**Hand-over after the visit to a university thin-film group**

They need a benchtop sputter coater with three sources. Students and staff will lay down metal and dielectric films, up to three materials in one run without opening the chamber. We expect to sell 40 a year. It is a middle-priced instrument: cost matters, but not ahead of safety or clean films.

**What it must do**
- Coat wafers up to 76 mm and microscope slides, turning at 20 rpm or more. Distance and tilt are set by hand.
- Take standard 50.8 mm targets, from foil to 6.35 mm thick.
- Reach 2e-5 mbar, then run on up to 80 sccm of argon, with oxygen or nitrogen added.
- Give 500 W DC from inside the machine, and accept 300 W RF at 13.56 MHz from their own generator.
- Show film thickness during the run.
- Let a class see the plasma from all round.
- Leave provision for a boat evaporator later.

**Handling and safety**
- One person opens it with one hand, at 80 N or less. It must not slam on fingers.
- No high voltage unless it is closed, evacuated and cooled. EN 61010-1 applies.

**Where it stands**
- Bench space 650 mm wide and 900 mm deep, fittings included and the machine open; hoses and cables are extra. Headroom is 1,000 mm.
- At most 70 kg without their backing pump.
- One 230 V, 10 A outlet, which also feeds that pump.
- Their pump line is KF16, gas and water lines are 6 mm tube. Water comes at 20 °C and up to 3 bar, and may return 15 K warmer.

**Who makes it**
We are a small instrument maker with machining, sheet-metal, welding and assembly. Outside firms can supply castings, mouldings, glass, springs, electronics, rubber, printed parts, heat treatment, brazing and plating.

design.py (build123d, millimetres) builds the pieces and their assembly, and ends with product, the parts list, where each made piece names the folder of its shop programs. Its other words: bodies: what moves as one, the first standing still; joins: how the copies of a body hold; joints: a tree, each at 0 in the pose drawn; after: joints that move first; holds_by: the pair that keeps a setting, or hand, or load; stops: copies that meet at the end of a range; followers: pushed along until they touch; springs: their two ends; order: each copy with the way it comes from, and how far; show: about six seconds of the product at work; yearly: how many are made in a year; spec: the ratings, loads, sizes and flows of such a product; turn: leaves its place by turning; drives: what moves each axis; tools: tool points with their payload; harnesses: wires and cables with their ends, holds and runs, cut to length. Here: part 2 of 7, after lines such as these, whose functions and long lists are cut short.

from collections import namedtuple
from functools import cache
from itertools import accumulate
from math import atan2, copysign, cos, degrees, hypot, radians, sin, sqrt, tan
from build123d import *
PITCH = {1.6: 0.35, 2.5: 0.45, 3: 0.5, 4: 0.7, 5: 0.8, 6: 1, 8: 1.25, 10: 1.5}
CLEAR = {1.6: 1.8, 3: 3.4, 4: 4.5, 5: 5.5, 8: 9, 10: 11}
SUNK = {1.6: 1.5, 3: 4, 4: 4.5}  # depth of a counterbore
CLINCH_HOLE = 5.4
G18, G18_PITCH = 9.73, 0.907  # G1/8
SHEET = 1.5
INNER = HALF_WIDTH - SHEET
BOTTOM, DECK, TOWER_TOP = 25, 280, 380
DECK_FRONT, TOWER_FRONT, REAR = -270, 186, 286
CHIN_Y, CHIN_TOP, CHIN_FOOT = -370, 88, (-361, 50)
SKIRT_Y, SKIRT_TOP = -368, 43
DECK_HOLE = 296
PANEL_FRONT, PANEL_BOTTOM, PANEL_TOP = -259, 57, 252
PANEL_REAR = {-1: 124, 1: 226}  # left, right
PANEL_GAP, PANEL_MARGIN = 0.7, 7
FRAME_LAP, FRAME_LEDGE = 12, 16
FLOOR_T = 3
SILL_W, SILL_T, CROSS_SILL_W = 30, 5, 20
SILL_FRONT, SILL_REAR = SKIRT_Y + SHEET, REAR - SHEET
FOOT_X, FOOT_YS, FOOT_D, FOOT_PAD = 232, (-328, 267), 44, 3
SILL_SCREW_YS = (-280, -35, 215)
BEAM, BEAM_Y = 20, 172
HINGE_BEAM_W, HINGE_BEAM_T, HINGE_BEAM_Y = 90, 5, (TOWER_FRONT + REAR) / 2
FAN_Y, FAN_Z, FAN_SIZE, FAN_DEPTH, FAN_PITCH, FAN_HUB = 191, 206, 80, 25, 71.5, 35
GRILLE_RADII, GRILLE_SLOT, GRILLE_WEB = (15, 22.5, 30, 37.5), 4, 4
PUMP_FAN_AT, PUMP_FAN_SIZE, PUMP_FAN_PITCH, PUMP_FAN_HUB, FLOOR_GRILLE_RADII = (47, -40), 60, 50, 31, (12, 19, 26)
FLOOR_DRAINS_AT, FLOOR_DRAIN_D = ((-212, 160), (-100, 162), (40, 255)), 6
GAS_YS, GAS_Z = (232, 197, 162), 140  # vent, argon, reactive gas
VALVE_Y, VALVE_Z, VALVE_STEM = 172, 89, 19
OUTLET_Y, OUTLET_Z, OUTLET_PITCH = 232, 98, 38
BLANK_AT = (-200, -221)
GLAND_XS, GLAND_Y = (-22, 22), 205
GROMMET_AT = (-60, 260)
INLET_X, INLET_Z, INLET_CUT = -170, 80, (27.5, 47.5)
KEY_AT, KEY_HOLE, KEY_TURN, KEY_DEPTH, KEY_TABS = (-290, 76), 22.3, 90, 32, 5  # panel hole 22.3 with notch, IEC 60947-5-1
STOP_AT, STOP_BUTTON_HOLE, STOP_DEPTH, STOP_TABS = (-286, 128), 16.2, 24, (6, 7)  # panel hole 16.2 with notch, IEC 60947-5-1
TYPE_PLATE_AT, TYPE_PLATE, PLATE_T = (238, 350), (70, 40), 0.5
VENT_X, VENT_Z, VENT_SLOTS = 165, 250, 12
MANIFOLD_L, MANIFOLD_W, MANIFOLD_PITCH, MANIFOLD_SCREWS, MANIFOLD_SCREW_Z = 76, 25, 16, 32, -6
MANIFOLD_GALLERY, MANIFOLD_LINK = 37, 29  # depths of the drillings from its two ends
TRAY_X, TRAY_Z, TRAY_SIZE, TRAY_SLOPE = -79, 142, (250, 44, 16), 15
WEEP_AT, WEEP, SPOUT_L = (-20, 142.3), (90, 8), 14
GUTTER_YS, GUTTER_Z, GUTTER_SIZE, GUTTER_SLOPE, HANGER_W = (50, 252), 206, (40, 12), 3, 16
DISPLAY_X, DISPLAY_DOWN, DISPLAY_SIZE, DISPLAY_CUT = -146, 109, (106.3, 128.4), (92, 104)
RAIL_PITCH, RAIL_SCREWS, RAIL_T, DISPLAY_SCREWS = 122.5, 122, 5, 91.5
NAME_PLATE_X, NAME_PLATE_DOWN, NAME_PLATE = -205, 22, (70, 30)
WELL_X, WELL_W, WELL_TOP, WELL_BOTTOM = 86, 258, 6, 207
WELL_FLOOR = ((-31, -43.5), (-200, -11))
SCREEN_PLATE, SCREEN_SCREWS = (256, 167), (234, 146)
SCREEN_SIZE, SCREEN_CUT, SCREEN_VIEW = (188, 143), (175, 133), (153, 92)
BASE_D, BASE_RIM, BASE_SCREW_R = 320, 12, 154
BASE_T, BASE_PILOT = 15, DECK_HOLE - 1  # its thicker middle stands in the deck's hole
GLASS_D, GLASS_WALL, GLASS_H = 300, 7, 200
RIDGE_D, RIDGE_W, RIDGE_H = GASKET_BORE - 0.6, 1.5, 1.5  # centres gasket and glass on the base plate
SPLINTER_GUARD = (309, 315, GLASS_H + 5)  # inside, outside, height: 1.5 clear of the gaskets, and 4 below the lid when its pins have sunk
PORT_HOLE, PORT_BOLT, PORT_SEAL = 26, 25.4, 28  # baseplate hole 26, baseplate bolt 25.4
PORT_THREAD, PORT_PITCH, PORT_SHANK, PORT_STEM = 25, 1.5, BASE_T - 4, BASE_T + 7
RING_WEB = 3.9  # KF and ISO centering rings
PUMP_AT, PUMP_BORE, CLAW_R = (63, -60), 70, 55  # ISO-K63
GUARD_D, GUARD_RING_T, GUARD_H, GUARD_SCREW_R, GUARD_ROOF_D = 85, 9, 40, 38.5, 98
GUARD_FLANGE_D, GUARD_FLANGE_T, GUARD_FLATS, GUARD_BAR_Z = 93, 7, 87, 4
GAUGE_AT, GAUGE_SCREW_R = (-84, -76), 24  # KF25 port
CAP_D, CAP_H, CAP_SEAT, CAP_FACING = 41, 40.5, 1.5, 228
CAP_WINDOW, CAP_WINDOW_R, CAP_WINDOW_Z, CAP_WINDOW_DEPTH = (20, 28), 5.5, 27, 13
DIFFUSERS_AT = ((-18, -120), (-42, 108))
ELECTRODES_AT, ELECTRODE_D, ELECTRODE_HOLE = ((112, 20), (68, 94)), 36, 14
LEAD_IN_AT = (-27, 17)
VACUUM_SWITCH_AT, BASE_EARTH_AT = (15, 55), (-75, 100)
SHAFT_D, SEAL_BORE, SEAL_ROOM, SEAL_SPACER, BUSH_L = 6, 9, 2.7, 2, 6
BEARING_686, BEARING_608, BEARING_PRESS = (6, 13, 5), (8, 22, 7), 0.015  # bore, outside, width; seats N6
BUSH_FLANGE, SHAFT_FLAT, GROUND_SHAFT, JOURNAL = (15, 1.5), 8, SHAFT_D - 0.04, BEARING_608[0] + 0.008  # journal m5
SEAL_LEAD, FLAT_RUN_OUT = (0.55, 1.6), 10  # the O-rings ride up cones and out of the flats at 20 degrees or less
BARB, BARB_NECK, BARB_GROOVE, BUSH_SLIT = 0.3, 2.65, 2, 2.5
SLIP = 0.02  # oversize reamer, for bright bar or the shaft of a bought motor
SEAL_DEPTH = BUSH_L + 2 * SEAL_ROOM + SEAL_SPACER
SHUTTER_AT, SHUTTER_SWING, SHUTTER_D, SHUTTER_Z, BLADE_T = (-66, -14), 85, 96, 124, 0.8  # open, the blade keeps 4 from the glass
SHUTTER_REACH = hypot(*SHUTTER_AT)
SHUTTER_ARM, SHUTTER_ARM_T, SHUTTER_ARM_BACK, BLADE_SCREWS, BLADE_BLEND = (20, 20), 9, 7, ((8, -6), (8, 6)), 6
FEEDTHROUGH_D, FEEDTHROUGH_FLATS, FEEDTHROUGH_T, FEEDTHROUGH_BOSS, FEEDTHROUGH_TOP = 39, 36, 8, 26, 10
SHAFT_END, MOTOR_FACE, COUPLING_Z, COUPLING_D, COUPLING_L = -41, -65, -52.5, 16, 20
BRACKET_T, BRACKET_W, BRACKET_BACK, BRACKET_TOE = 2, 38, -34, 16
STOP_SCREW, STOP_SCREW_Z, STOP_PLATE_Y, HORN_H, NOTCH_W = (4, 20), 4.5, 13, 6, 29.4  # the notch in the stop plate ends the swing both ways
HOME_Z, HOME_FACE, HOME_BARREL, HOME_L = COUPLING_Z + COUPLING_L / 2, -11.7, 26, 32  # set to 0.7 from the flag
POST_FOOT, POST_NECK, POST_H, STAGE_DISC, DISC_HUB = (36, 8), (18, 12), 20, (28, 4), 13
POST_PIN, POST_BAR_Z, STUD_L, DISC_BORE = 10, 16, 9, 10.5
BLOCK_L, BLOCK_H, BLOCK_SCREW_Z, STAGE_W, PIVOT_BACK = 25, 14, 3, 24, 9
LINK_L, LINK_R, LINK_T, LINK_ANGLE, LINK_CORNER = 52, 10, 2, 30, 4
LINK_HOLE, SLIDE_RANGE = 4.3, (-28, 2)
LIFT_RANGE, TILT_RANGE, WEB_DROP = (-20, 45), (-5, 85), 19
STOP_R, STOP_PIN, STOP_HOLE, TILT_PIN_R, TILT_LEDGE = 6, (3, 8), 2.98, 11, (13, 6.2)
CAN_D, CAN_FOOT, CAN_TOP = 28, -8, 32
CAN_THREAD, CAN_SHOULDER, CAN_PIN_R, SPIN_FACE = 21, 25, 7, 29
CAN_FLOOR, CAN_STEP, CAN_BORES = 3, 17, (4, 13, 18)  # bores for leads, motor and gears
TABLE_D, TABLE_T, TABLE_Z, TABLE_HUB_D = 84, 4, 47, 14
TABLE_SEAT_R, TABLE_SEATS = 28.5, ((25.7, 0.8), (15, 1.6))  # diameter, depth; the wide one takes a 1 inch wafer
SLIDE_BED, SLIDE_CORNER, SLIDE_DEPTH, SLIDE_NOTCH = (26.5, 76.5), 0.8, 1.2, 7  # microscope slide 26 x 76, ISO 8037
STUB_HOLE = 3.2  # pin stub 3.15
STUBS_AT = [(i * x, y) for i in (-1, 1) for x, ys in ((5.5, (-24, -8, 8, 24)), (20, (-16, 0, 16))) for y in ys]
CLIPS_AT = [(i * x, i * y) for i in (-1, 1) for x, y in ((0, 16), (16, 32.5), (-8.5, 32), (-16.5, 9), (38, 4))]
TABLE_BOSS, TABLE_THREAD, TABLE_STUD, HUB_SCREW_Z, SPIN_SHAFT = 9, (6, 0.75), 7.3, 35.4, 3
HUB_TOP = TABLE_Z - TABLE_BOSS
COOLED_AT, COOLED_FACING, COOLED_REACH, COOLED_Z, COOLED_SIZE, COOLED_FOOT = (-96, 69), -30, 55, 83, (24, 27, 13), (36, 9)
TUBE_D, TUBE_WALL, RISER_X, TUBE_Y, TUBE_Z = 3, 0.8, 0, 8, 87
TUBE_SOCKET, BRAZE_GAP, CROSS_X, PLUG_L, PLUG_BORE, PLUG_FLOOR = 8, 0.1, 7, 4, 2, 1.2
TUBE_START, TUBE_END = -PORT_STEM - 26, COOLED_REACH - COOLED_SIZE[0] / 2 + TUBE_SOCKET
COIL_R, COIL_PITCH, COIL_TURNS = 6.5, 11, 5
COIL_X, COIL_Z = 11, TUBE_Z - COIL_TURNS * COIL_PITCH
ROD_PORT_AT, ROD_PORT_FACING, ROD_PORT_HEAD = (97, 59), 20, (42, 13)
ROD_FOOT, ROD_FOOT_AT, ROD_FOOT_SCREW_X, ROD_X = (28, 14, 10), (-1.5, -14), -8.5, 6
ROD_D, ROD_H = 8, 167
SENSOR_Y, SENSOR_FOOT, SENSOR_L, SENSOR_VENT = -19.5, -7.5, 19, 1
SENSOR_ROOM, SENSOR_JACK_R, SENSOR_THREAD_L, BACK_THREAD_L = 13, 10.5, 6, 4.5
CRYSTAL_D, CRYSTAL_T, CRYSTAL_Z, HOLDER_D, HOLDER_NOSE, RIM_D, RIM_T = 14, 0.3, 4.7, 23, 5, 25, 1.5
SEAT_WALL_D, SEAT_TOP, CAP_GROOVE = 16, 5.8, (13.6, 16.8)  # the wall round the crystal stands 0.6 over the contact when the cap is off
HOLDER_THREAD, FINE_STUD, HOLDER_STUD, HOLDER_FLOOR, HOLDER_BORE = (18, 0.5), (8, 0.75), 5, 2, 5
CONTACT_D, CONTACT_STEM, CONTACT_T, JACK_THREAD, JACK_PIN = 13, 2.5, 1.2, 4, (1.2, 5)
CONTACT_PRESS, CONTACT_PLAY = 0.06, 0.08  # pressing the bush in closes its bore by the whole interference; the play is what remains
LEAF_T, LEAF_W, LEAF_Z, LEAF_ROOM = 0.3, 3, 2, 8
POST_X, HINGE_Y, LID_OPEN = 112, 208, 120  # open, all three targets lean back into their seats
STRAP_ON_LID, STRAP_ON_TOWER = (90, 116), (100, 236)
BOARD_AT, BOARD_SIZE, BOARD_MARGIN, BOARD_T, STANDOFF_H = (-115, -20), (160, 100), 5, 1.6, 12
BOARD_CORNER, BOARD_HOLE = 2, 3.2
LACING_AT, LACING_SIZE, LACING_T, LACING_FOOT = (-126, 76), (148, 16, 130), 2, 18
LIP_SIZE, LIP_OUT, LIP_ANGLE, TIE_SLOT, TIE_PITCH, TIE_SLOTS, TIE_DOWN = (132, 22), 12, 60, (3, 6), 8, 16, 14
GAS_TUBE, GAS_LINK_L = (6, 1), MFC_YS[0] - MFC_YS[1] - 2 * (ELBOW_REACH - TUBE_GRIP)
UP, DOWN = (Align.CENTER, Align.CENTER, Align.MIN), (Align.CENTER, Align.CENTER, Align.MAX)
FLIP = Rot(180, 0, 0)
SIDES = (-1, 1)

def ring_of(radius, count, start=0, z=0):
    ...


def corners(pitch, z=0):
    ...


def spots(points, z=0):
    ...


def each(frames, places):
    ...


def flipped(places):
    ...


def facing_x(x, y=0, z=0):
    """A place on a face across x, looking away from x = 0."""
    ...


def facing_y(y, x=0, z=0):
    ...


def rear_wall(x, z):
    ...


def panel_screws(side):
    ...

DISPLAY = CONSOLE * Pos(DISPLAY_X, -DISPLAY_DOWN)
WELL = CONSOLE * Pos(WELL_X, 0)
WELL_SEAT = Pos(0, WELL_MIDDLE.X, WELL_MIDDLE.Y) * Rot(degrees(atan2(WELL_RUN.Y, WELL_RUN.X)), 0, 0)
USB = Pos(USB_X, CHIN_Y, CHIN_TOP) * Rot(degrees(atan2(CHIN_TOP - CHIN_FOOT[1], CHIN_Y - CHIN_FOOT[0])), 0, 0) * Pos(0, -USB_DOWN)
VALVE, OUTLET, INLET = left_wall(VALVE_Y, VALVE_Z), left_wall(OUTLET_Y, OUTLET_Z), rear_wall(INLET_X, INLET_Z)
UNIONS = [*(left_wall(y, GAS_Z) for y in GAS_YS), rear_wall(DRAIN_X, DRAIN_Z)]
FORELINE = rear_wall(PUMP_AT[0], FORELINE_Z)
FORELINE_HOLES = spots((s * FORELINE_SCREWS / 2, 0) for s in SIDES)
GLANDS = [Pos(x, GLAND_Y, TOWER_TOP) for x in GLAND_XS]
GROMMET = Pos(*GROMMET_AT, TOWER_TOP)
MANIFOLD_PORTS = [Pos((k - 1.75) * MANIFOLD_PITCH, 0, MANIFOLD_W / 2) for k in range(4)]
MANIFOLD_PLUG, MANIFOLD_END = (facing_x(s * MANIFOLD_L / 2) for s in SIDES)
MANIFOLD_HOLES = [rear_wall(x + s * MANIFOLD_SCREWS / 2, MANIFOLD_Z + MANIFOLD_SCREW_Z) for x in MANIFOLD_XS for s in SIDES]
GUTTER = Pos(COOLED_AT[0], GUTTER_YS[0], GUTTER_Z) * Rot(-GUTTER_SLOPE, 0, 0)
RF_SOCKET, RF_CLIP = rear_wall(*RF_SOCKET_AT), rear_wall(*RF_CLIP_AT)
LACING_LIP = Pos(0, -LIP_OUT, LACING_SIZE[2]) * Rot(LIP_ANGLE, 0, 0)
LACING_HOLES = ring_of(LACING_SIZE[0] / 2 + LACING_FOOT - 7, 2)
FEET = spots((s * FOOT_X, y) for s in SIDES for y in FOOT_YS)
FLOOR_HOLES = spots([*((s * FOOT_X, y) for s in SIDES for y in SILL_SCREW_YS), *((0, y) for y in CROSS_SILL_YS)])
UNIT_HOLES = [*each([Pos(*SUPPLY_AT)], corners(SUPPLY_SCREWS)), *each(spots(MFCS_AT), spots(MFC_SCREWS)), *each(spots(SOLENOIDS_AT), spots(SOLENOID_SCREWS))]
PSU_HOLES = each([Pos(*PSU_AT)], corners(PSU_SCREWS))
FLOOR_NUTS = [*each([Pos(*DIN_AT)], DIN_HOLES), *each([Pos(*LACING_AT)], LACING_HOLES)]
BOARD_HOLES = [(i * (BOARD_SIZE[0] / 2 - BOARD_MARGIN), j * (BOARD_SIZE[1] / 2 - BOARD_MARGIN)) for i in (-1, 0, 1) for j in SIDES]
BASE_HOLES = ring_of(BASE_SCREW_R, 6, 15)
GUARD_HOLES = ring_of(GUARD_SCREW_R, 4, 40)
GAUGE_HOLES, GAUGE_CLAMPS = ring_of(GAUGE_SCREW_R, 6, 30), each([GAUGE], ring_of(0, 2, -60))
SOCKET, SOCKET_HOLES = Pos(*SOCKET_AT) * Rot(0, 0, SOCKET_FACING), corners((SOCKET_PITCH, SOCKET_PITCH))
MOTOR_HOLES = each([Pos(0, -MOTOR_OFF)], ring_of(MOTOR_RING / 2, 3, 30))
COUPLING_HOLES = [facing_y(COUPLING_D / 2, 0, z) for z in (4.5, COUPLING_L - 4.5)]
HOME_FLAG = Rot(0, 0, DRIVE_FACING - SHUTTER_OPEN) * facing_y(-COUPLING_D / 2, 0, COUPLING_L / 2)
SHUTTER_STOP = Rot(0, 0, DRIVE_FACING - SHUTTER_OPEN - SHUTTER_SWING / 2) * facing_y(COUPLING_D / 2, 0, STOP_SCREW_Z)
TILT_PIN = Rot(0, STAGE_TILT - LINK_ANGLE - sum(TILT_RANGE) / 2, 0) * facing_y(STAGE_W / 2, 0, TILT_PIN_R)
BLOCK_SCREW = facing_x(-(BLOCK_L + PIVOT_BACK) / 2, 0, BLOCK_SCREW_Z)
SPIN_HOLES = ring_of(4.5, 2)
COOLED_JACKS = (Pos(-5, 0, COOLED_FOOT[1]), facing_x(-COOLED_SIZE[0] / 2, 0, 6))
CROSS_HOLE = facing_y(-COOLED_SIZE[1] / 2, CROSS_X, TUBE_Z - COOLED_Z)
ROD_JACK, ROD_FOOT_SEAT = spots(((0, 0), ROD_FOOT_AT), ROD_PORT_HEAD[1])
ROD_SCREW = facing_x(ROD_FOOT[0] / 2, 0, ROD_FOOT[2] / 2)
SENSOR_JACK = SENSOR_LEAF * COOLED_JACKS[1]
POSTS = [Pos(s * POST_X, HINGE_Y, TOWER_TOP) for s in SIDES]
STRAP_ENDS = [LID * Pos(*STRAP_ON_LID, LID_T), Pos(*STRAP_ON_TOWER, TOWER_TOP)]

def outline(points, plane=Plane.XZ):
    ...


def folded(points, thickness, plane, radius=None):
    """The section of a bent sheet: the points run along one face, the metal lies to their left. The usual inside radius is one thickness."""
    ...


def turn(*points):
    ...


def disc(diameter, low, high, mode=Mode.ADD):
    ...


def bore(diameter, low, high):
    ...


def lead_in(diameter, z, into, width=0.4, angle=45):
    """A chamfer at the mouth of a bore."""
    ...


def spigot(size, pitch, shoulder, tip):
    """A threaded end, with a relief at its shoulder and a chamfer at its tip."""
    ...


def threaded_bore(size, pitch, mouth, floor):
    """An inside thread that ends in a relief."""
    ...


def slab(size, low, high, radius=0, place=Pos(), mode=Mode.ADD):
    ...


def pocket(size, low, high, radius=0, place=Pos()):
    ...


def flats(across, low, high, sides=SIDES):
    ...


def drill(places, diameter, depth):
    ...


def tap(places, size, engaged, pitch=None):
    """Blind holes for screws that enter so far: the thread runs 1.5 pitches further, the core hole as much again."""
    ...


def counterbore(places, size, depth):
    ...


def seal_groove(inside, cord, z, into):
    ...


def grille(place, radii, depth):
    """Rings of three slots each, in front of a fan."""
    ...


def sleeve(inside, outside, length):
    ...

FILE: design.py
# Cabinet

DECK_LINE = [(TOWER_FRONT + SHEET, DECK), (DECK_FRONT, DECK), (CHIN_Y, CHIN_TOP), CHIN_FOOT, (SKIRT_Y, SKIRT_TOP), (SKIRT_Y, BOTTOM)]
TOWER_LINE = [(REAR, BOTTOM), (REAR, TOWER_TOP), (TOWER_FRONT, TOWER_TOP), (TOWER_FRONT, DECK)]
WELL_LINE = [(-WELL_TOP, -SHEET), *WELL_FLOOR, (-WELL_BOTTOM, -SHEET)]


def make_deck():
    with BuildPart() as deck:
        extrude(folded(DECK_LINE, SHEET, Plane.YZ), INNER, both=True)
        drill([Pos(0, 0, DECK)], DECK_HOLE, SHEET)
        drill(each([Pos(0, 0, DECK)], BASE_HOLES), CLEAR[4], SHEET)
        drill([Pos(*BLANK_AT, DECK)], 13, SHEET)
        pocket((WELL_W, WELL_BOTTOM - WELL_TOP), -2 * SHEET, SHEET, place=WELL * Pos(0, -(WELL_TOP + WELL_BOTTOM) / 2))
        pocket(DISPLAY_CUT, -2 * SHEET, SHEET, 2, DISPLAY)
        drill(each([DISPLAY], corners((RAIL_SCREWS, RAIL_PITCH), SHEET)), CLEAR[4], 3 * SHEET)
        drill(each([DISPLAY], corners((DISPLAY_SCREWS, RAIL_PITCH), SHEET)), CLEAR[3], 3 * SHEET)
        drill([USB], 20, SHEET)
    return deck.part


def make_tower():
    with BuildPart() as tower:
        extrude(folded(TOWER_LINE, SHEET, Plane.YZ), INNER, both=True)
        drill(POSTS, CLEAR[10], SHEET)
        drill(GLANDS, 12.4, SHEET)
        drill([GROMMET], 18, SHEET)
        drill(STRAP_ENDS[1:], CLEAR[4], SHEET)
        pocket(INLET_CUT, -SHEET, 0, 1, INLET)
        drill(UNIONS[3:], 14.4, SHEET)
        drill([FORELINE], 32, SHEET)
        drill([*each([FORELINE], FORELINE_HOLES), RF_CLIP], CLINCH_HOLE, SHEET)
        drill(MANIFOLD_HOLES, CLEAR[4], SHEET)
        drill([RF_SOCKET], 16.2, SHEET)
        pocket(WEEP, -SHEET, 0, 1, rear_wall(*WEEP_AT))
        with BuildSketch(Plane(rear_wall(VENT_X, VENT_Z))):
            with GridLocations(10, 60, VENT_SLOTS, 2):
                SlotOverall(50, 4, rotation=90)
        extrude(amount=-SHEET, mode=Mode.SUBTRACT)
    return tower.part


def panel_opening(side, grown, radius):
    with BuildSketch() as opening:
        with Locations(((PANEL_FRONT + PANEL_REAR[side]) / 2, (PANEL_BOTTOM + PANEL_TOP) / 2)):
            RectangleRounded(PANEL_REAR[side] - PANEL_FRONT + 2 * grown, PANEL_TOP - PANEL_BOTTOM + 2 * grown, radius)
    return opening.sketch


def side_wall(side):
    with BuildPart() as wall:
        with BuildSketch() as edge:
            Polygon(*TOWER_LINE, *DECK_LINE[1:], align=None)
            for corner in (*TOWER_LINE[1:3], *DECK_LINE[1:5]):
                fillet(edge.vertices().sort_by_distance(Vector(corner))[0], SHEET if corner == CHIN_FOOT else 2 * SHEET)
        extrude(amount=SHEET)
        extrude(panel_opening(side, 0, 3), SHEET, mode=Mode.SUBTRACT)
    return wall.part


def make_left_side():
    with BuildPart() as wall:
        add(side_wall(-1))
        grille(Pos(FAN_Y, FAN_Z), GRILLE_RADII, SHEET)
        drill(each([Pos(FAN_Y, FAN_Z, SHEET)], corners((FAN_PITCH, FAN_PITCH))), CLEAR[4], SHEET)
        drill(spots(((y, GAS_Z) for y in GAS_YS), SHEET), 14.4, SHEET)
        drill([Pos(VALVE_Y, VALVE_Z, SHEET)], 20.4, SHEET)
        drill([Pos(OUTLET_Y, OUTLET_Z, SHEET)], 44, SHEET)
        drill(each([Pos(OUTLET_Y, OUTLET_Z, SHEET)], corners((OUTLET_PITCH, OUTLET_PITCH))), CLEAR[3], SHEET)
        for (y, z), hole, notch in ((KEY_AT, KEY_HOLE, (3.2, 3.6)), (STOP_AT, STOP_BUTTON_HOLE, (1.7, 3.4))):
            drill([Pos(y, z, SHEET)], hole, SHEET)
            pocket(notch, 0, SHEET, place=Pos(y, z + hole / 2))
    return wall.part


def make_right_side():
    return side_wall(1)


def blank_plate(size):
    with BuildPart() as plate:
        slab(size, 0, PLATE_T, 2)
    return plate.part


def make_name_plate():
    return blank_plate(NAME_PLATE)


def make_type_plate():
    return blank_plate(TYPE_PLATE)


def side_panel(side):
    with BuildPart() as panel:
        extrude(panel_opening(side, -PANEL_GAP, 2.5), SHEET)
        drill(spots(panel_screws(side), SHEET), CLEAR[4], SHEET)
    return panel.part


def make_left_panel():
    return side_panel(-1)


def make_right_panel():
    return side_panel(1)


def panel_frame(side):
    """Spot-welded behind the opening, so that the panel lies flush."""
    with BuildPart() as frame:
        extrude(panel_opening(side, FRAME_LAP, 5), SHEET)
        extrude(panel_opening(side, -FRAME_LEDGE, 8), SHEET, mode=Mode.SUBTRACT)
        drill(spots(panel_screws(side), SHEET), CLINCH_HOLE, SHEET)
        for y in (-BEAM_Y, BEAM_Y):
            pocket((BEAM + 1, BEAM + 1), 0, SHEET, 1, Pos(y, DECK - SHEET - BEAM / 2))
    return frame.part


def make_left_panel_frame():
    return panel_frame(-1)


def make_right_panel_frame():
    return panel_frame(1)


@cache
def make_sill():
    with BuildPart() as sill:
        slab((SILL_W, SILL_REAR - SILL_FRONT), -SILL_T / 2, SILL_T / 2, place=Pos(INNER - SILL_W / 2 - FOOT_X, (SILL_FRONT + SILL_REAR) / 2))
        drill(spots(((0, y) for y in FOOT_YS), SILL_T / 2), 8, SILL_T)
        drill(spots(((0, y) for y in SILL_SCREW_YS), SILL_T / 2), 4, SILL_T)
    return sill.part


@cache
def make_cross_sill():
    with BuildPart() as sill:
        slab((2 * (INNER - SILL_W), CROSS_SILL_W), 0, SILL_T)
        bore(4, 0, SILL_T)
    return sill.part


@cache
def make_deck_beam():
    with BuildPart() as beam:
        with BuildSketch(Plane.YZ):
            RectangleRounded(BEAM, BEAM, 2 * SHEET)
            RectangleRounded(BEAM - 2 * SHEET, BEAM - 2 * SHEET, SHEET, mode=Mode.SUBTRACT)
        extrude(amount=INNER, both=True)
    return beam.part


def make_hinge_beam():
    """Reaches from the cabinet's left side to its right side, and takes the moment of the open lid."""
    with BuildPart() as beam:
        slab((2 * INNER, HINGE_BEAM_W), -HINGE_BEAM_T, 0)
        drill(spots((s * POST_X, HINGE_Y - HINGE_BEAM_Y) for s in SIDES), CLEAR[10], HINGE_BEAM_T)
        drill(spots((x, GLAND_Y - HINGE_BEAM_Y) for x in GLAND_XS), 12, HINGE_BEAM_T)  # M12 x 1.5 for the glands
        drill([Pos(GROMMET_AT[0], GROMMET_AT[1] - HINGE_BEAM_Y)], 24, HINGE_BEAM_T)
        drill([Pos(STRAP_ON_TOWER[0], STRAP_ON_TOWER[1] - HINGE_BEAM_Y)], 4, HINGE_BEAM_T)
    return beam.part


def make_screen_well():
    with BuildPart() as well:
        extrude(folded(WELL_LINE, SHEET, Plane.YZ), WELL_W / 2, both=True)
        pocket((SCREEN_CUT[0] + 36, SCREEN_CUT[1] + 10), -2 * SHEET, SHEET, 4, WELL_SEAT)
        drill(each([WELL_SEAT], corners(SCREEN_SCREWS, SHEET)), CLINCH_HOLE, 3 * SHEET)
    return well.part


@cache
def make_well_cheek():
    grown = [(2, 0), (1, -2), (-1, -1.5), (-2, 0)]
    with BuildPart() as cheek:
        extrude(outline([Vector(point) + more for point, more in zip(WELL_LINE, grown)], Plane.YZ), SHEET / 2, both=True)
    return cheek.part


def make_screen_plate():
    with BuildPart() as plate:
        slab(SCREEN_PLATE, -SHEET, 0, 2)
        pocket(SCREEN_CUT, -SHEET, 0, 1)
        drill(corners(SCREEN_SCREWS), CLEAR[4], SHEET)
    return plate.part


@cache
def make_display_rail():
    with BuildPart() as rail:
        slab((RAIL_SCREWS + 14, 12), -RAIL_T, 0, 2)
        drill(ring_of(RAIL_SCREWS / 2, 2), 4, RAIL_T)
        drill(ring_of(DISPLAY_SCREWS / 2, 2), 3, RAIL_T)
    return rail.part


def make_floor():
    with BuildPart() as floor:
        slab((2 * INNER - 2, SILL_REAR - SILL_FRONT - 2), -FLOOR_T, 0, 3, Pos(0, (SILL_FRONT + SILL_REAR) / 2))
        drill(FEET, CLEAR[8], FLOOR_T)
        drill([*FLOOR_HOLES, *UNIT_HOLES, *PSU_HOLES], CLEAR[4], FLOOR_T)
        drill(FLOOR_NUTS, CLINCH_HOLE, FLOOR_T)
        drill(each([Pos(*BOARD_AT)], spots(BOARD_HOLES)), 4.2, FLOOR_T)
        drill(spots(FLOOR_DRAINS_AT), FLOOR_DRAIN_D, FLOOR_T)
        drill(each([Pos(*PUMP_FAN_AT)], corners((PUMP_FAN_PITCH, PUMP_FAN_PITCH))), CLEAR[4], FLOOR_T)
        grille(Pos(*PUMP_FAN_AT, -FLOOR_T), FLOOR_GRILLE_RADII, FLOOR_T)
    return floor.part


def make_drip_tray():
    """Lies under every water joint on the rear wall, and leads a leak out over a spout, clear of the wall and far from the mains inlet."""
    length, depth, height = TRAY_SIZE
    with BuildPart() as tray:
        extrude(folded([(-length / 2, height), (-length / 2, 0), (length / 2, 0), (length / 2, height)], SHEET, Plane.XZ), depth, dir=(0, -1, 0))
        lean = (height - 2 * SHEET) * tan(radians(TRAY_SLOPE))
        extrude(outline([(0, 2 * SHEET), (0, height), (-lean, height)], Plane.YZ), length, both=True, mode=Mode.SUBTRACT)
        fillet(tray.edges().filter_by(Axis.X).group_by(Axis.Y)[0].group_by(Axis.Z)[-1], 5)
        slab((WEEP[0] - 2, 2 * SPOUT_L), 0, SHEET, 5, Pos(WEEP_AT[0] - TRAY_X, 0))
    return tray.part


def make_gutter():
    """Hangs from the rear deck beam under the water joints and hoses of the cooled crystal, and empties into the drip tray."""
    (width, height), (front, rear) = GUTTER_SIZE, GUTTER_YS
    half, beam = width / 2, GUTTER.inverse() * Pos(COOLED_AT[0], BEAM_Y, DECK - SHEET - BEAM)
    with BuildPart() as gutter:
        extrude(folded([(-half, height), (-half, 0), (half, 0), (half, DECK - GUTTER_Z)], SHEET, Plane.XZ), rear - front, dir=(0, 1, 0))
        with BuildSketch(Plane.YZ) as side:
            Rectangle(rear - front, height, align=(Align.MIN, Align.MIN))
            fillet(side.vertices().group_by(Axis.Y)[-1], 4)
            with Locations(Location((beam.position.Y, beam.position.Z), GUTTER_SLOPE)):
                Rectangle(HANGER_W, beam.position.Z - height / 2, align=(Align.CENTER, Align.MAX))
        extrude(amount=width, both=True, mode=Mode.INTERSECT)
    return gutter.part


def make_lacing_bar():
    """Stands behind the control board and takes the weight of the cables off its plugs."""
    (length, width, height), tip = LACING_SIZE, (LACING_LIP * Pos(0, -LIP_SIZE[1])).position
    half = [(length / 2 - LACING_T, height - LACING_T), (length / 2 - LACING_T, 0), (length / 2 + LACING_FOOT, 0)]
    with BuildPart() as bar:
        extrude(folded([*[(-x, z) for x, z in reversed(half)], *half], LACING_T, Plane.XZ), width / 2, both=True)
        fillet(bar.edges().filter_by(Axis.Z).filter_by(lambda edge: abs(edge.center().X) > length / 2 + LACING_FOOT - 1), 3)
        drill(flipped(LACING_HOLES), CLEAR[4], LACING_T)
        extrude(folded([(0, height), (-LIP_OUT, height), (tip.Y, tip.Z)], LACING_T, Plane.YZ), LIP_SIZE[0] / 2, both=True)
        with BuildSketch(Plane(LACING_LIP * Pos(0, -TIE_DOWN))):
            with GridLocations(TIE_PITCH, 0, TIE_SLOTS, 1):
                RectangleRounded(*TIE_SLOT, 1)
        extrude(amount=-LACING_T, mode=Mode.SUBTRACT)
    return bar.part


@cache
def make_manifold():
    """Its G1/8 port serves the chain of guns and the cooled crystal; a plugged drilling from the other end links one gun to the next. It screws on by either flank."""
    with BuildPart() as manifold:
        Box(MANIFOLD_L, MANIFOLD_W, MANIFOLD_W)
        drill([MANIFOLD_PLUG], 4.2, MANIFOLD_LINK)
        drill([MANIFOLD_END], 6, MANIFOLD_GALLERY)
        drill([MANIFOLD_END], 8.8, 11)
        drill([MANIFOLD_END], G18, 8)
        drill(MANIFOLD_PORTS, 4.2, MANIFOLD_W / 2)
        drill([*MANIFOLD_PORTS, MANIFOLD_PLUG], 5, 6)
        tap([facing_y(i * MANIFOLD_W / 2, j * MANIFOLD_SCREWS / 2, MANIFOLD_SCREW_Z) for i in SIDES for j in SIDES], 4, 6)
    return manifold.part


def make_gas_link():
    """Joins the outlets of the argon valve and the reactive gas valve."""
    outside, wall = GAS_TUBE
    return sleeve(outside - 2 * wall, outside, GAS_LINK_L)


def make_control_board():
    with BuildPart() as board:
        slab(BOARD_SIZE, 0, BOARD_T, BOARD_CORNER)
        drill(spots(BOARD_HOLES, BOARD_T), BOARD_HOLE, BOARD_T)
    return board.part

# Chamber

def make_base_plate():
    under = lambda points: flipped(spots(points, -BASE_T))
    rim_holes = each(ring_of(0, 4), [facing_x(BASE_D / 2, 0, 1 - BASE_RIM / 2)])
    with BuildPart() as base:
        disc(BASE_D, -BASE_RIM, 0)
        chamfer(base.edges().filter_by(GeomType.CIRCLE), 0.5)
        disc(BASE_PILOT, -BASE_T, -BASE_RIM)
        chamfer(base.edges().sort_by(Axis.Z)[0], 1)
        add(sleeve(RIDGE_D - 2 * RIDGE_W, RIDGE_D, RIDGE_H))
        chamfer(base.edges().group_by(Axis.Z)[-1], 0.5)
        drill(spots([PUMP_AT]), PUMP_BORE, BASE_T)
        tap(each(under([PUMP_AT]), ring_of(CLAW_R, 4)), 8, 9.4)
        tap(each(spots([PUMP_AT]), GUARD_HOLES), 4, 5)
        drill(spots([GAUGE_AT]), 24, BASE_T)
        drill(spots([GAUGE_AT]), CAP_D + 0.2, CAP_SEAT)
        drill(under([GAUGE_AT]), 26.2, 2.5)
        tap(each(under([GAUGE_AT]), GAUGE_HOLES), 5, 5)
        drill(spots([SHUTTER_AT, COOLED_AT, ROD_PORT_AT]), PORT_HOLE, BASE_T)
        drill(spots(ELECTRODES_AT), ELECTRODE_HOLE, BASE_T)
        drill([SOCKET], 14.5, BASE_T)
        tap(each([SOCKET], SOCKET_HOLES), 3, 4.5)
        drill(spots([LEAD_IN_AT]), 8.5, BASE_T)
        drill(spots(DIFFUSERS_AT), G18, BASE_T)
        drill(spots([VACUUM_SWITCH_AT]), 2, BASE_T)
        drill(under([VACUUM_SWITCH_AT]), 8.8, 9.5)
        drill(under([VACUUM_SWITCH_AT]), G18, 7.5)
        tap(under([BASE_EARTH_AT]), 4, 5.5)
        tap([Pos()], 6, STUD_L)
        tap(flipped(each([Pos(0, 0, -BASE_RIM)], BASE_HOLES)), 4, 6.5)
        drill(rim_holes, 3.5, 8)
        with Locations(*each(rim_holes, [Pos(0, 0, -8)])):
            Cone(0, 1.75, 1, align=DOWN, mode=Mode.SUBTRACT)
    return base.part


def make_glass_cylinder():
    return sleeve(GLASS_D - 2 * GLASS_WALL, GLASS_D, GLASS_H)


def make_splinter_guard():
    """Stands round the glass, which lifts out through it."""
    return sleeve(*SPLINTER_GUARD)


def make_guard_ring():
    with BuildPart() as ring:
        disc(GUARD_FLANGE_D, 0, GUARD_FLANGE_T)
        flats(GUARD_FLATS, 0, GUARD_FLANGE_T)
        disc(GUARD_D, 0, GUARD_RING_T)
        bore(PUMP_BORE, 0, GUARD_RING_T)
        drill(flipped(GUARD_HOLES), CLEAR[4], GUARD_RING_T)
    return ring.part


@cache
def make_guard_spacer():
    foot = -GUARD_RING_T - 5
    with BuildPart() as spacer:
        disc(7, 0, GUARD_H)
        spigot(4, PITCH[4], 0, foot)
        spigot(4, PITCH[4], GUARD_H, GUARD_H + 5)
        bore(1.5, foot, GUARD_BAR_Z)  # vents the blind hole by way of the hole for the tommy bar
        drill([facing_y(3.5, 0, GUARD_BAR_Z)], 2.5, 7)
    return spacer.part


def make_guard_roof():
    with BuildPart() as roof:
        disc(GUARD_ROOF_D, 0, 1)
        drill(flipped(GUARD_HOLES), CLEAR[4], 1)
    return roof.part


def make_gauge_cap():
    """Keeps the coating out of the gauge; its window looks away from the guns."""
    with BuildPart() as cap:
        disc(CAP_D, 0, CAP_H)
        chamfer(cap.edges().filter_by(GeomType.CIRCLE), 0.4)
        bore(CAP_D - 6, 0, CAP_H - 3)
        pocket(CAP_WINDOW, -CAP_WINDOW_DEPTH, 1, CAP_WINDOW_R, facing_x(CAP_D / 2, 0, CAP_WINDOW_Z))
    return cap.part


@cache
def make_gauge_clamp():
    """Half of a KF25 wall clamp; its 15 degree flank draws the flange onto the ring."""
    flank = lambda r: RING_WEB + 3 + (20 - r) * tan(radians(15))
    with BuildPart() as clamp:
        turn((15, flank(15)), (20.3, flank(20.3)), (20.3, 0), (29.5, 0), (29.5, 11), (15, 11))
        split(bisect_by=Plane.XZ.offset(-0.5), keep=Keep.BOTTOM)
        drill(flipped(GAUGE_HOLES[:3]), 5.3, 11)
    return clamp.part


@cache
def make_electrode_ball():
    """Caps a high-current bolt for the evaporation boat, which this machine is prepared for but doesn't have."""
    with BuildPart() as ball:
        with Locations((0, 0, ELECTRODE_D / 2 - 4)):
            Sphere(ELECTRODE_D / 2)
        split(bisect_by=Plane.XY)
        tap([FLIP], 8, 10.5)
    return ball.part


@cache
def make_electrode_insulator():
    with BuildPart() as bush:
        disc(34, 0, 4)
        disc(ELECTRODE_HOLE - 0.2, 0.3 - BASE_T / 2, 0)
        bore(8.2, -BASE_T / 2, 4)
        seal_groove(13, 1.5, 4, -1)
        seal_groove(22, 1.5, 0, 1)
    return bush.part


# Sample shutter

def port_stem():
    disc(PORT_BOLT, -PORT_SHANK, 0)
    spigot(PORT_THREAD, PORT_PITCH, -PORT_SHANK, -PORT_STEM)
    seal_groove(PORT_SEAL, 2, 0, 1)


def seal_bore(mouth, into):
    """Takes two O-rings, their spacer and the bush that keeps them in."""
    bore(SEAL_BORE, *sorted((mouth, mouth + into * SEAL_DEPTH)))
    bore(SEAL_BORE + 2 * BARB + 0.1, *sorted(mouth + into * (BARB_NECK - 0.05 + more) for more in (0, BARB_GROOVE)))
    lead_in(SEAL_BORE, mouth, into, 0.5, 20)


def bearing_seat(bearing, mouth, floor):
    """Its shoulder touches the outer ring only."""
    inside, outside, _ = bearing
    into = copysign(1, floor - mouth)
    bore(outside - BEARING_PRESS, *sorted((mouth, floor)))
    bore(round((inside + 2.5 * outside) / 3.5), *sorted((floor, floor + into)))
    lead_in(outside - BEARING_PRESS, mouth, into, 0.3, 30)


def make_shutter_feedthrough():
    with BuildPart() as body:
        disc(FEEDTHROUGH_D, 0, FEEDTHROUGH_T)
        chamfer(body.edges().sort_by(Axis.Z)[-1], 0.8)
        flats(FEEDTHROUGH_FLATS, 0, FEEDTHROUGH_T)
        disc(FEEDTHROUGH_BOSS, FEEDTHROUGH_T, FEEDTHROUGH_TOP)
        port_stem()
        bore(SHAFT_D + 0.5, -PORT_STEM, FEEDTHROUGH_TOP)
        seal_bore(FEEDTHROUGH_TOP, -1)
        bearing_seat(BEARING_686, -PORT_STEM, BEARING_686[2] - PORT_STEM)
    return body.part


@cache
def make_seal_bush():
    """A slit clip bearing that guides the shaft; its barb holds the O-rings in against the air's push."""
    (flange, thickness), r, crest = BUSH_FLANGE, SEAL_BORE / 2, SEAL_BORE / 2 + BARB
    with BuildPart() as bush:
        turn((0, 0), (r, 0), (r, -BARB_NECK), (crest, -BARB_NECK), (crest, -BARB_NECK - 0.5), (r, -BARB_NECK - 1.6), (r, -BUSH_L), (0, -BUSH_L))
        chamfer(bush.edges().sort_by(Axis.Z)[0], 0.3)
        disc(flange, 0, thickness)
        bore(SHAFT_D + 0.1, -BUSH_L, thickness)
        pocket((flange, BUSH_SLIT), -BUSH_L, thickness, place=Pos(-flange / 2, 0))
    return bush.part


def make_seal_spacer():
    return sleeve(SHAFT_D + 0.2, SEAL_BORE - 0.1, SEAL_SPACER)


def shutter_bar():
    r, (lead, lead_l) = GROUND_SHAFT / 2, SEAL_LEAD
    with BuildPart() as bar:
        turn((0, SHAFT_END), (r - lead, SHAFT_END), (r, SHAFT_END + lead_l), (r, SHUTTER_Z - lead_l), (r - lead, SHUTTER_Z), (0, SHUTTER_Z))
    return bar.part


def make_shutter_shaft():
    """Both flats run out in a shallow arc, so that either end passes the O-rings unharmed."""
    with BuildPart() as shaft:
        add(shutter_bar())
        with BuildSketch(Plane.YZ):
            with Locations(*((SHAFT_D / 2 - 0.5 + FLAT_RUN_OUT, end) for end in (SHAFT_END, SHUTTER_Z))):
                SlotCenterToCenter(2 * SHAFT_FLAT, 2 * FLAT_RUN_OUT, rotation=90)
        extrude(amount=SHAFT_D, both=True, mode=Mode.SUBTRACT)
    return shaft.part


def make_shutter_arm():
    length, width = SHUTTER_ARM
    with BuildPart() as arm:
        slab(SHUTTER_ARM, -SHUTTER_ARM_T, 0, 1, Pos(length / 2 - SHUTTER_ARM_BACK, 0))
        bore(SHAFT_D, -SHUTTER_ARM_T, 0)
        drill(spots(BLADE_SCREWS), 4, SHUTTER_ARM_T)
        drill([facing_y(width / 2, 0, -SHUTTER_ARM_T / 2)], 4, width / 2)
    return arm.part


def make_shutter_blade():
    with BuildPart() as blade:
        with BuildSketch() as blank:
            with Locations((SHUTTER_REACH, 0)):
                Circle(SHUTTER_D / 2)
                RectangleRounded(SHUTTER_REACH + SHUTTER_ARM_BACK, SHUTTER_ARM[1], 1, align=(Align.MAX, Align.CENTER))
            fillet(blank.vertices().filter_by_position(Axis.X, 0, SHUTTER_REACH), BLADE_BLEND)
        extrude(amount=BLADE_T)
        bore(SHAFT_D + 0.5, 0, BLADE_T)
        drill(spots(BLADE_SCREWS, BLADE_T), CLEAR[4], BLADE_T)
    return blade.part


def make_coupling():
    with BuildPart() as coupling:
        disc(COUPLING_D, 0, COUPLING_L)
        bore(SHAFT_D + SLIP, 0, COUPLING_L)
        chamfer(coupling.edges().filter_by(GeomType.CIRCLE), 0.4)
        drill([*COUPLING_HOLES, SHUTTER_STOP], 4, COUPLING_D / 2)
        drill([HOME_FLAG], 3, COUPLING_D / 2)
    return coupling.part


def make_motor_bracket():
    line = [(BRACKET_W / 2, -BASE_T), (BRACKET_BACK, -BASE_T), (BRACKET_BACK, MOTOR_FACE), (BRACKET_TOE, MOTOR_FACE)]
    with BuildPart() as bracket:
        extrude(folded(line, BRACKET_T, Plane.YZ), BRACKET_W / 2, both=True)
        fillet(bracket.edges().filter_by(Axis.Z).filter_by_position(Axis.Y, BRACKET_TOE, BRACKET_W), 3)
        drill([Pos(0, 0, -BASE_T)], PORT_HOLE, BRACKET_T)  # its play lets the motor line up with the shaft
        bore(12.3, MOTOR_FACE, MOTOR_FACE + BRACKET_T)  # the gearbox's boss
        drill(each([Pos(0, 0, MOTOR_FACE + BRACKET_T)], MOTOR_HOLES), CLEAR[3], BRACKET_T)
        drill([facing_y(BRACKET_BACK, 0, HOME_Z)], 5, BRACKET_T)  # M5 x 0.5 for the home sensor
    return bracket.part


def make_stop_plate():
    """Stands on the bracket's toe; the long screw in the coupling swings between its horns."""
    height = COUPLING_Z + STOP_SCREW_Z + HORN_H / 2 - MOTOR_FACE - BRACKET_T
    with BuildPart() as plate:
        slab((BRACKET_W, height), 0, BRACKET_T, place=Pos(0, height / 2))
        pocket((NOTCH_W, 2 * HORN_H), 0, BRACKET_T, 0.5, Pos(0, height))
    return plate.part


# Sample stage

def make_stage_post():
    """Screws into the base plate; the block's set screw bears on its pin."""
    (foot, height), (neck, shoulder) = POST_FOOT, POST_NECK
    with BuildPart() as post:
        disc(foot, 0, height)
        chamfer(post.edges().sort_by(Axis.Z)[-1], 0.8)
        disc(neck, height, shoulder)
        disc(POST_PIN - 0.05, shoulder, POST_H + BLOCK_H - 1)
        chamfer(post.edges().sort_by(Axis.Z)[-1], 0.5)
        spigot(6, PITCH[6], 0, -STUD_L)
        bore(2, -STUD_L, POST_BAR_Z)  # vents the blind hole by way of the hole for the tommy bar
        drill([facing_y(POST_PIN / 2, 0, POST_BAR_Z)], 4, POST_PIN)
    return post.part


def make_stage_disc():
    """The block swivels on its hub while the stage is aimed; the play in its bore vents the post."""
    (diameter, thickness), low = STAGE_DISC, POST_NECK[1]
    with BuildPart() as spacer:
        disc(diameter, low, low + thickness)
        disc(DISC_HUB, low, POST_H)
        bore(DISC_BORE, low, POST_H)
    return spacer.part


def make_stage_block():
    pivot = Pos(-PIVOT_BACK, 0, BLOCK_H / 2)
    with BuildPart() as block:
        slab((BLOCK_L, STAGE_W), 0, BLOCK_H, 0.5, Pos(-PIVOT_BACK / 2, 0))
        bore(POST_PIN, 0, BLOCK_H)
        drill([BLOCK_SCREW], 3, -BLOCK_SCREW.position.X)
        drill([pivot * facing_y(STAGE_W / 2)], 4 - PITCH[4], STAGE_W)  # one core hole lines up both pivots
        drill([pivot * facing_y(s * STAGE_W / 2) for s in SIDES], 4, 9)
        drill([pivot * Rot(0, -LINK_ANGLE, 0) * facing_y(STAGE_W / 2, STOP_R)], STOP_HOLE, STAGE_W)
    return block.part


def make_stage_fork():
    """Two slotted links joined by a web. In the far one an arc takes the block's stop pin, and the can's stop pin lands on its lowered edge."""
    half, web_x, (low, high), (near, far) = STAGE_W / 2 + LINK_T, LINK_L / 2 + 3, LIFT_RANGE, SLIDE_RANGE
    with BuildPart() as fork:
        with BuildSketch(Plane.XZ.offset(-half), Plane.XZ.offset(half - LINK_T)) as link:
            Rectangle(LINK_L + LINK_R, 2 * LINK_R, align=(Align.MIN, Align.CENTER))
            chamfer(link.vertices().group_by(Axis.X)[-1], LINK_CORNER)
            Circle(LINK_R)
        extrude(amount=LINK_T)
        extrude(folded([(-half, 0), (-half, -WEB_DROP), (half, -WEB_DROP), (half, 0)], LINK_T, Plane.YZ.offset(web_x)), 6, both=True)
        with BuildSketch(Plane.XZ):
            Circle(LINK_HOLE / 2)
            SlotCenterPoint((LINK_L + (near + far) / 2, 0), (LINK_L + far, 0), LINK_HOLE)
        extrude(amount=half, both=True, mode=Mode.SUBTRACT)
        with BuildSketch(Plane.XZ.offset(-half)):
            with BuildLine(mode=Mode.PRIVATE) as track:
                CenterArc((0, 0), STOP_R, -high, high - low)
            SlotArc(track.wire(), STOP_PIN[0] + 0.3)
            with Locations(TILT_LEDGE):
                RectangleRounded(2 * LINK_L, 2 * LINK_R, 2, align=(Align.MIN, Align.MIN))
        extrude(amount=LINK_T, mode=Mode.SUBTRACT)
    return fork.part


def make_motor_can():
    with BuildPart() as can:
        disc(CAN_D, CAN_FOOT, CAN_TOP)
        chamfer(can.edges().filter_by(GeomType.CIRCLE), 0.8)
        flats(STAGE_W, CAN_FOOT, CAN_TOP)
        for diameter, floor in zip(CAN_BORES, (CAN_FOOT, CAN_FLOOR, CAN_STEP)):
            bore(diameter, floor, CAN_TOP)
        lead_in(CAN_BORES[0], CAN_FOOT, 1, 0.8)
        threaded_bore(CAN_THREAD, 1, CAN_TOP, CAN_SHOULDER)
        drill([facing_y(STAGE_W / 2)], 4 - PITCH[4], STAGE_W)
        drill([facing_y(s * STAGE_W / 2) for s in SIDES], 4, 9)
        drill([TILT_PIN], STOP_HOLE, STAGE_W)
    return can.part


def make_can_cap():
    """Carries the motor, and screws down flush onto the can's shoulder."""
    screws = each([Pos(0, 0, CAN_TOP)], SPIN_HOLES)
    with BuildPart() as cap:
        disc(CAN_THREAD, CAN_SHOULDER, CAN_TOP)
        chamfer(cap.edges().filter_by(GeomType.CIRCLE), 0.7)
        bore(17, CAN_SHOULDER, SPIN_FACE)
        bore(4.2, SPIN_FACE, CAN_TOP)  # the gearbox's boss
        drill(screws, CLEAR[1.6], CAN_TOP - SPIN_FACE)
        drill(screws, 3.3, SUNK[1.6])
        drill(ring_of(CAN_PIN_R, 2, 90, CAN_TOP), 2.5, CAN_TOP - SPIN_FACE)  # take a pin spanner and vent the can
    return cap.part


def make_table_hub():
    foot, top = CAN_TOP + 0.8, HUB_TOP + TABLE_STUD
    with BuildPart() as hub:
        disc(TABLE_HUB_D, foot, HUB_TOP)
        chamfer(hub.edges().sort_by(Axis.Z)[0], 0.3)
        spigot(*TABLE_THREAD, HUB_TOP, top)
        bore(SPIN_SHAFT + SLIP, foot, top)
        drill([facing_y(TABLE_HUB_D / 2, 0, HUB_SCREW_Z)], 2.5, TABLE_HUB_D)  # tapped right through, so no air is trapped
    return hub.part


def make_sample_table():
    """A bed for a slide with a notch for tweezers at each end, two stepped seats for round samples, holes for stubs and threads for clips."""
    size, pitch = TABLE_THREAD
    with BuildPart() as table:
        disc(TABLE_D, 0, TABLE_T)
        chamfer(table.edges().filter_by(GeomType.CIRCLE), 0.3)
        disc(TABLE_HUB_D, -TABLE_BOSS, 0)
        tap([Pos(0, 0, -TABLE_BOSS) * FLIP], size, TABLE_STUD, pitch)
        pocket(SLIDE_BED, TABLE_T - SLIDE_DEPTH, TABLE_T, SLIDE_CORNER)
        pocket((SLIDE_NOTCH, TABLE_D), TABLE_T - SLIDE_DEPTH, TABLE_T)
        for diameter, depth in TABLE_SEATS:
            drill(ring_of(TABLE_SEAT_R, 2, 0, TABLE_T), diameter, depth)
        drill(spots(STUBS_AT, TABLE_T), STUB_HOLE, TABLE_T)
        drill(spots(CLIPS_AT, TABLE_T), 2.5, TABLE_T)
    return table.part


# Thickness monitors

def make_crystal_feedthrough():
    flange, top = COOLED_FOOT
    with BuildPart() as body:
        disc(flange, 0, top)
        chamfer(body.edges().sort_by(Axis.Z)[-1], 0.5)
        port_stem()
        drill(spots(((RISER_X, s * TUBE_Y) for s in SIDES), top), TUBE_D + BRAZE_GAP, top + PORT_STEM)
        drill(COOLED_JACKS[:1], 6 - PITCH[6], top + PORT_STEM)
        drill([COOLED_JACKS[0], COOLED_JACKS[0] * Pos(0, 0, -top - PORT_STEM) * FLIP], 6, JACK_THREAD + 2)
    return body.part


@cache
def make_supply_coil():
    """Water tube of the cooled crystal; the coil lets the head be bent into place."""
    ease = 1
    with BuildPart() as coil:
        with BuildLine() as path:
            riser = Line((RISER_X, TUBE_Y, TUBE_START), (RISER_X, TUBE_Y, COIL_Z - COIL_R))
            knee = TangentArc(riser @ 1, (RISER_X + COIL_R, TUBE_Y, COIL_Z), tangent=(0, 0, 1))
            lead = Line(knee @ 1, (COIL_X - ease, TUBE_Y, COIL_Z))
            helix = Pos(COIL_X, TUBE_Y + COIL_R, COIL_Z) * Rot(0, 0, -90) * Edge.make_helix(COIL_PITCH, COIL_TURNS * COIL_PITCH, COIL_R)
            turns = helix.trim(ease / helix.length, 1 - ease / helix.length)
            Spline(lead @ 1, turns @ 0, tangents=(lead % 1, turns % 0))
            add(turns)
            level = Spline(turns @ 1, (COIL_X + ease, TUBE_Y, TUBE_Z), tangents=(turns % 1, lead % 1))
            Line(level @ 1, (TUBE_END, TUBE_Y, TUBE_Z))
        with BuildSketch(Plane(riser @ 0)):
            Circle(TUBE_D / 2)
            Circle(TUBE_D / 2 - TUBE_WALL, mode=Mode.SUBTRACT)
        sweep(path=path.wire())
    return coil.part


def make_return_coil():
    with BuildPart() as coil:
        add(make_supply_coil())
        mirror(about=Plane.XZ, mode=Mode.REPLACE)
    return coil.part


def make_cooled_block():
    """The water runs in a U of three drillings round the room of the contact leaf."""
    length, width, height = COOLED_SIZE
    mouths = [facing_x(-length / 2, s * TUBE_Y, TUBE_Z - COOLED_Z) for s in SIDES]
    with BuildPart() as block:
        slab(COOLED_SIZE, 0, height, 1)
        drill(mouths, TUBE_D + BRAZE_GAP, TUBE_SOCKET)
        drill(mouths, 2.2, length / 2 + CROSS_X + 2.5)
        drill([CROSS_HOLE], 2.5, width / 2 + TUBE_Y + 2.5)
        drill([CROSS_HOLE], TUBE_D + BRAZE_GAP, PLUG_L)
        pocket((12.4, 9), 0, LEAF_ROOM, 2.8, Pos(JACK_THREAD - length / 2 + 6.2, 0))
        tap([COOLED_JACKS[1]], 6, JACK_THREAD + 1)
        bore(FINE_STUD[0], LEAF_ROOM, height)
    return block.part


def make_block_plug():
    with BuildPart() as plug:
        disc(TUBE_D, 0, PLUG_L)
        chamfer(plug.edges().sort_by(Axis.Z)[0], 0.3)
        bore(PLUG_BORE, PLUG_FLOOR, PLUG_L)
    return plug.part


def crystal_seat():
    disc(SEAT_WALL_D, HOLDER_NOSE, SEAT_TOP)
    bore(HOLDER_BORE, -HOLDER_STUD, HOLDER_FLOOR)
    bore(CRYSTAL_D + 0.2, HOLDER_FLOOR, SEAT_TOP)  # crystal seat 14.2


def make_crystal_holder():
    with BuildPart() as holder:
        disc(HOLDER_THREAD[0], 0, HOLDER_NOSE)
        chamfer(holder.edges().filter_by(GeomType.CIRCLE), 0.4)
        spigot(*FINE_STUD, 0, -HOLDER_STUD)
        crystal_seat()
    return holder.part


def make_sensor_body():
    """The head on the rod; its contact leaf is soldered through the open back."""
    with BuildPart() as body:
        disc(HOLDER_D, -SENSOR_L, 0)
        spigot(*HOLDER_THREAD, 0, HOLDER_NOSE)
        crystal_seat()
        bore(SENSOR_ROOM, -SENSOR_L, -HOLDER_STUD)
        threaded_bore(*HOLDER_THREAD, -SENSOR_L, SENSOR_THREAD_L - SENSOR_L)
        drill([SENSOR_JACK], 6, SENSOR_JACK_R)
        drill([SENSOR_JACK * FLIP], 10, 2)  # spot face
        drill([facing_y(-HOLDER_D / 2, 0, -HOLDER_STUD - SENSOR_VENT)], SENSOR_VENT, HOLDER_D / 2)
    return body.part


def make_sensor_back():
    with BuildPart() as back:
        disc(RIM_D, -RIM_T, 0)
        chamfer(back.edges().sort_by(Axis.Z)[0], 0.4)
        spigot(*HOLDER_THREAD, 0, BACK_THREAD_L)
    return back.part


@cache
def make_crystal_cap():
    """Its lip reaches down into the seat and earths the crystal's front electrode; it tightens on the holder's nose, not on the quartz."""
    skirt, rim, lip, floor, opening = HOLDER_D / 2, RIM_D / 2, CRYSTAL_Z + CRYSTAL_T, SEAT_TOP + 0.1, 4
    top = floor + RIM_T
    with BuildPart() as cap:
        turn((opening, 0.2), (skirt, 0.2), (skirt, floor), (rim, floor), (rim, top - 0.4), (rim - 0.4, top), (rim - 2.5, top), (opening, SEAT_TOP))
        threaded_bore(*HOLDER_THREAD, 0.2, lip)
        add(sleeve(*CAP_GROOVE, floor), mode=Mode.SUBTRACT)
    return cap.part


@cache
def make_contact_bush():
    with BuildPart() as bush:
        disc(HOLDER_BORE + CONTACT_PRESS, -HOLDER_STUD - 0.5, HOLDER_FLOOR)
        chamfer(bush.edges().sort_by(Axis.Z)[0], 0.3)
        disc(9, HOLDER_FLOOR, HOLDER_FLOOR + 1.2)
        bore(CONTACT_STEM, -HOLDER_STUD - 0.5, CRYSTAL_Z)
    return bush.part


@cache
def make_crystal_contact():
    """A plunger: its rim bears on the edge of the crystal's back electrode and leaves the middle free to swing."""
    with BuildPart() as contact:
        disc(CONTACT_STEM - CONTACT_PRESS - CONTACT_PLAY, LEAF_Z - COOLED_SIZE[2], CRYSTAL_Z)
        chamfer(contact.edges().sort_by(Axis.Z)[0], 0.8)
        disc(CONTACT_D, CRYSTAL_Z - CONTACT_T, CRYSTAL_Z)
        bore(CONTACT_D - 2, CRYSTAL_Z - 0.3, CRYSTAL_Z)
    return contact.part


@cache
def make_angled_leaf():
    """Its eye is soldered on the jack's pin; its tip lifts the contact against the crystal."""
    upright = JACK_THREAD + 1 - COOLED_SIZE[0] / 2
    with BuildPart() as leaf:
        extrude(folded([(2, LEAF_Z), (upright, LEAF_Z), (upright, LEAF_ROOM - 0.5)], LEAF_T, Plane.XZ, 2 * LEAF_T), LEAF_W / 2, both=True)
        drill(COOLED_JACKS[1:], JACK_PIN[0] + 0.1, JACK_THREAD + JACK_PIN[1] + 1)
    return leaf.part


def make_rod_feedthrough():
    head, top = ROD_PORT_HEAD
    with BuildPart() as body:
        disc(head, 0, top)
        chamfer(body.edges().sort_by(Axis.Z)[-1], 0.5)
        port_stem()
        bore(6 - PITCH[6], -PORT_STEM, top)
        drill([ROD_JACK, Pos(0, 0, -PORT_STEM) * FLIP], 6, JACK_THREAD + 2)
        tap([ROD_FOOT_SEAT * Pos(ROD_FOOT_SCREW_X, 0)], 4, 6.5)
    return body.part


def make_rod_foot():
    height = ROD_FOOT[2]
    with BuildPart() as foot:
        slab(ROD_FOOT, 0, height, 1)
        counterbore([Pos(ROD_FOOT_SCREW_X, 0, height)], 4, height)
        drill([Pos(ROD_X, 0, height)], ROD_D + SLIP, height)
        drill([ROD_SCREW], 4, ROD_SCREW.position.X - ROD_X)
    return foot.part
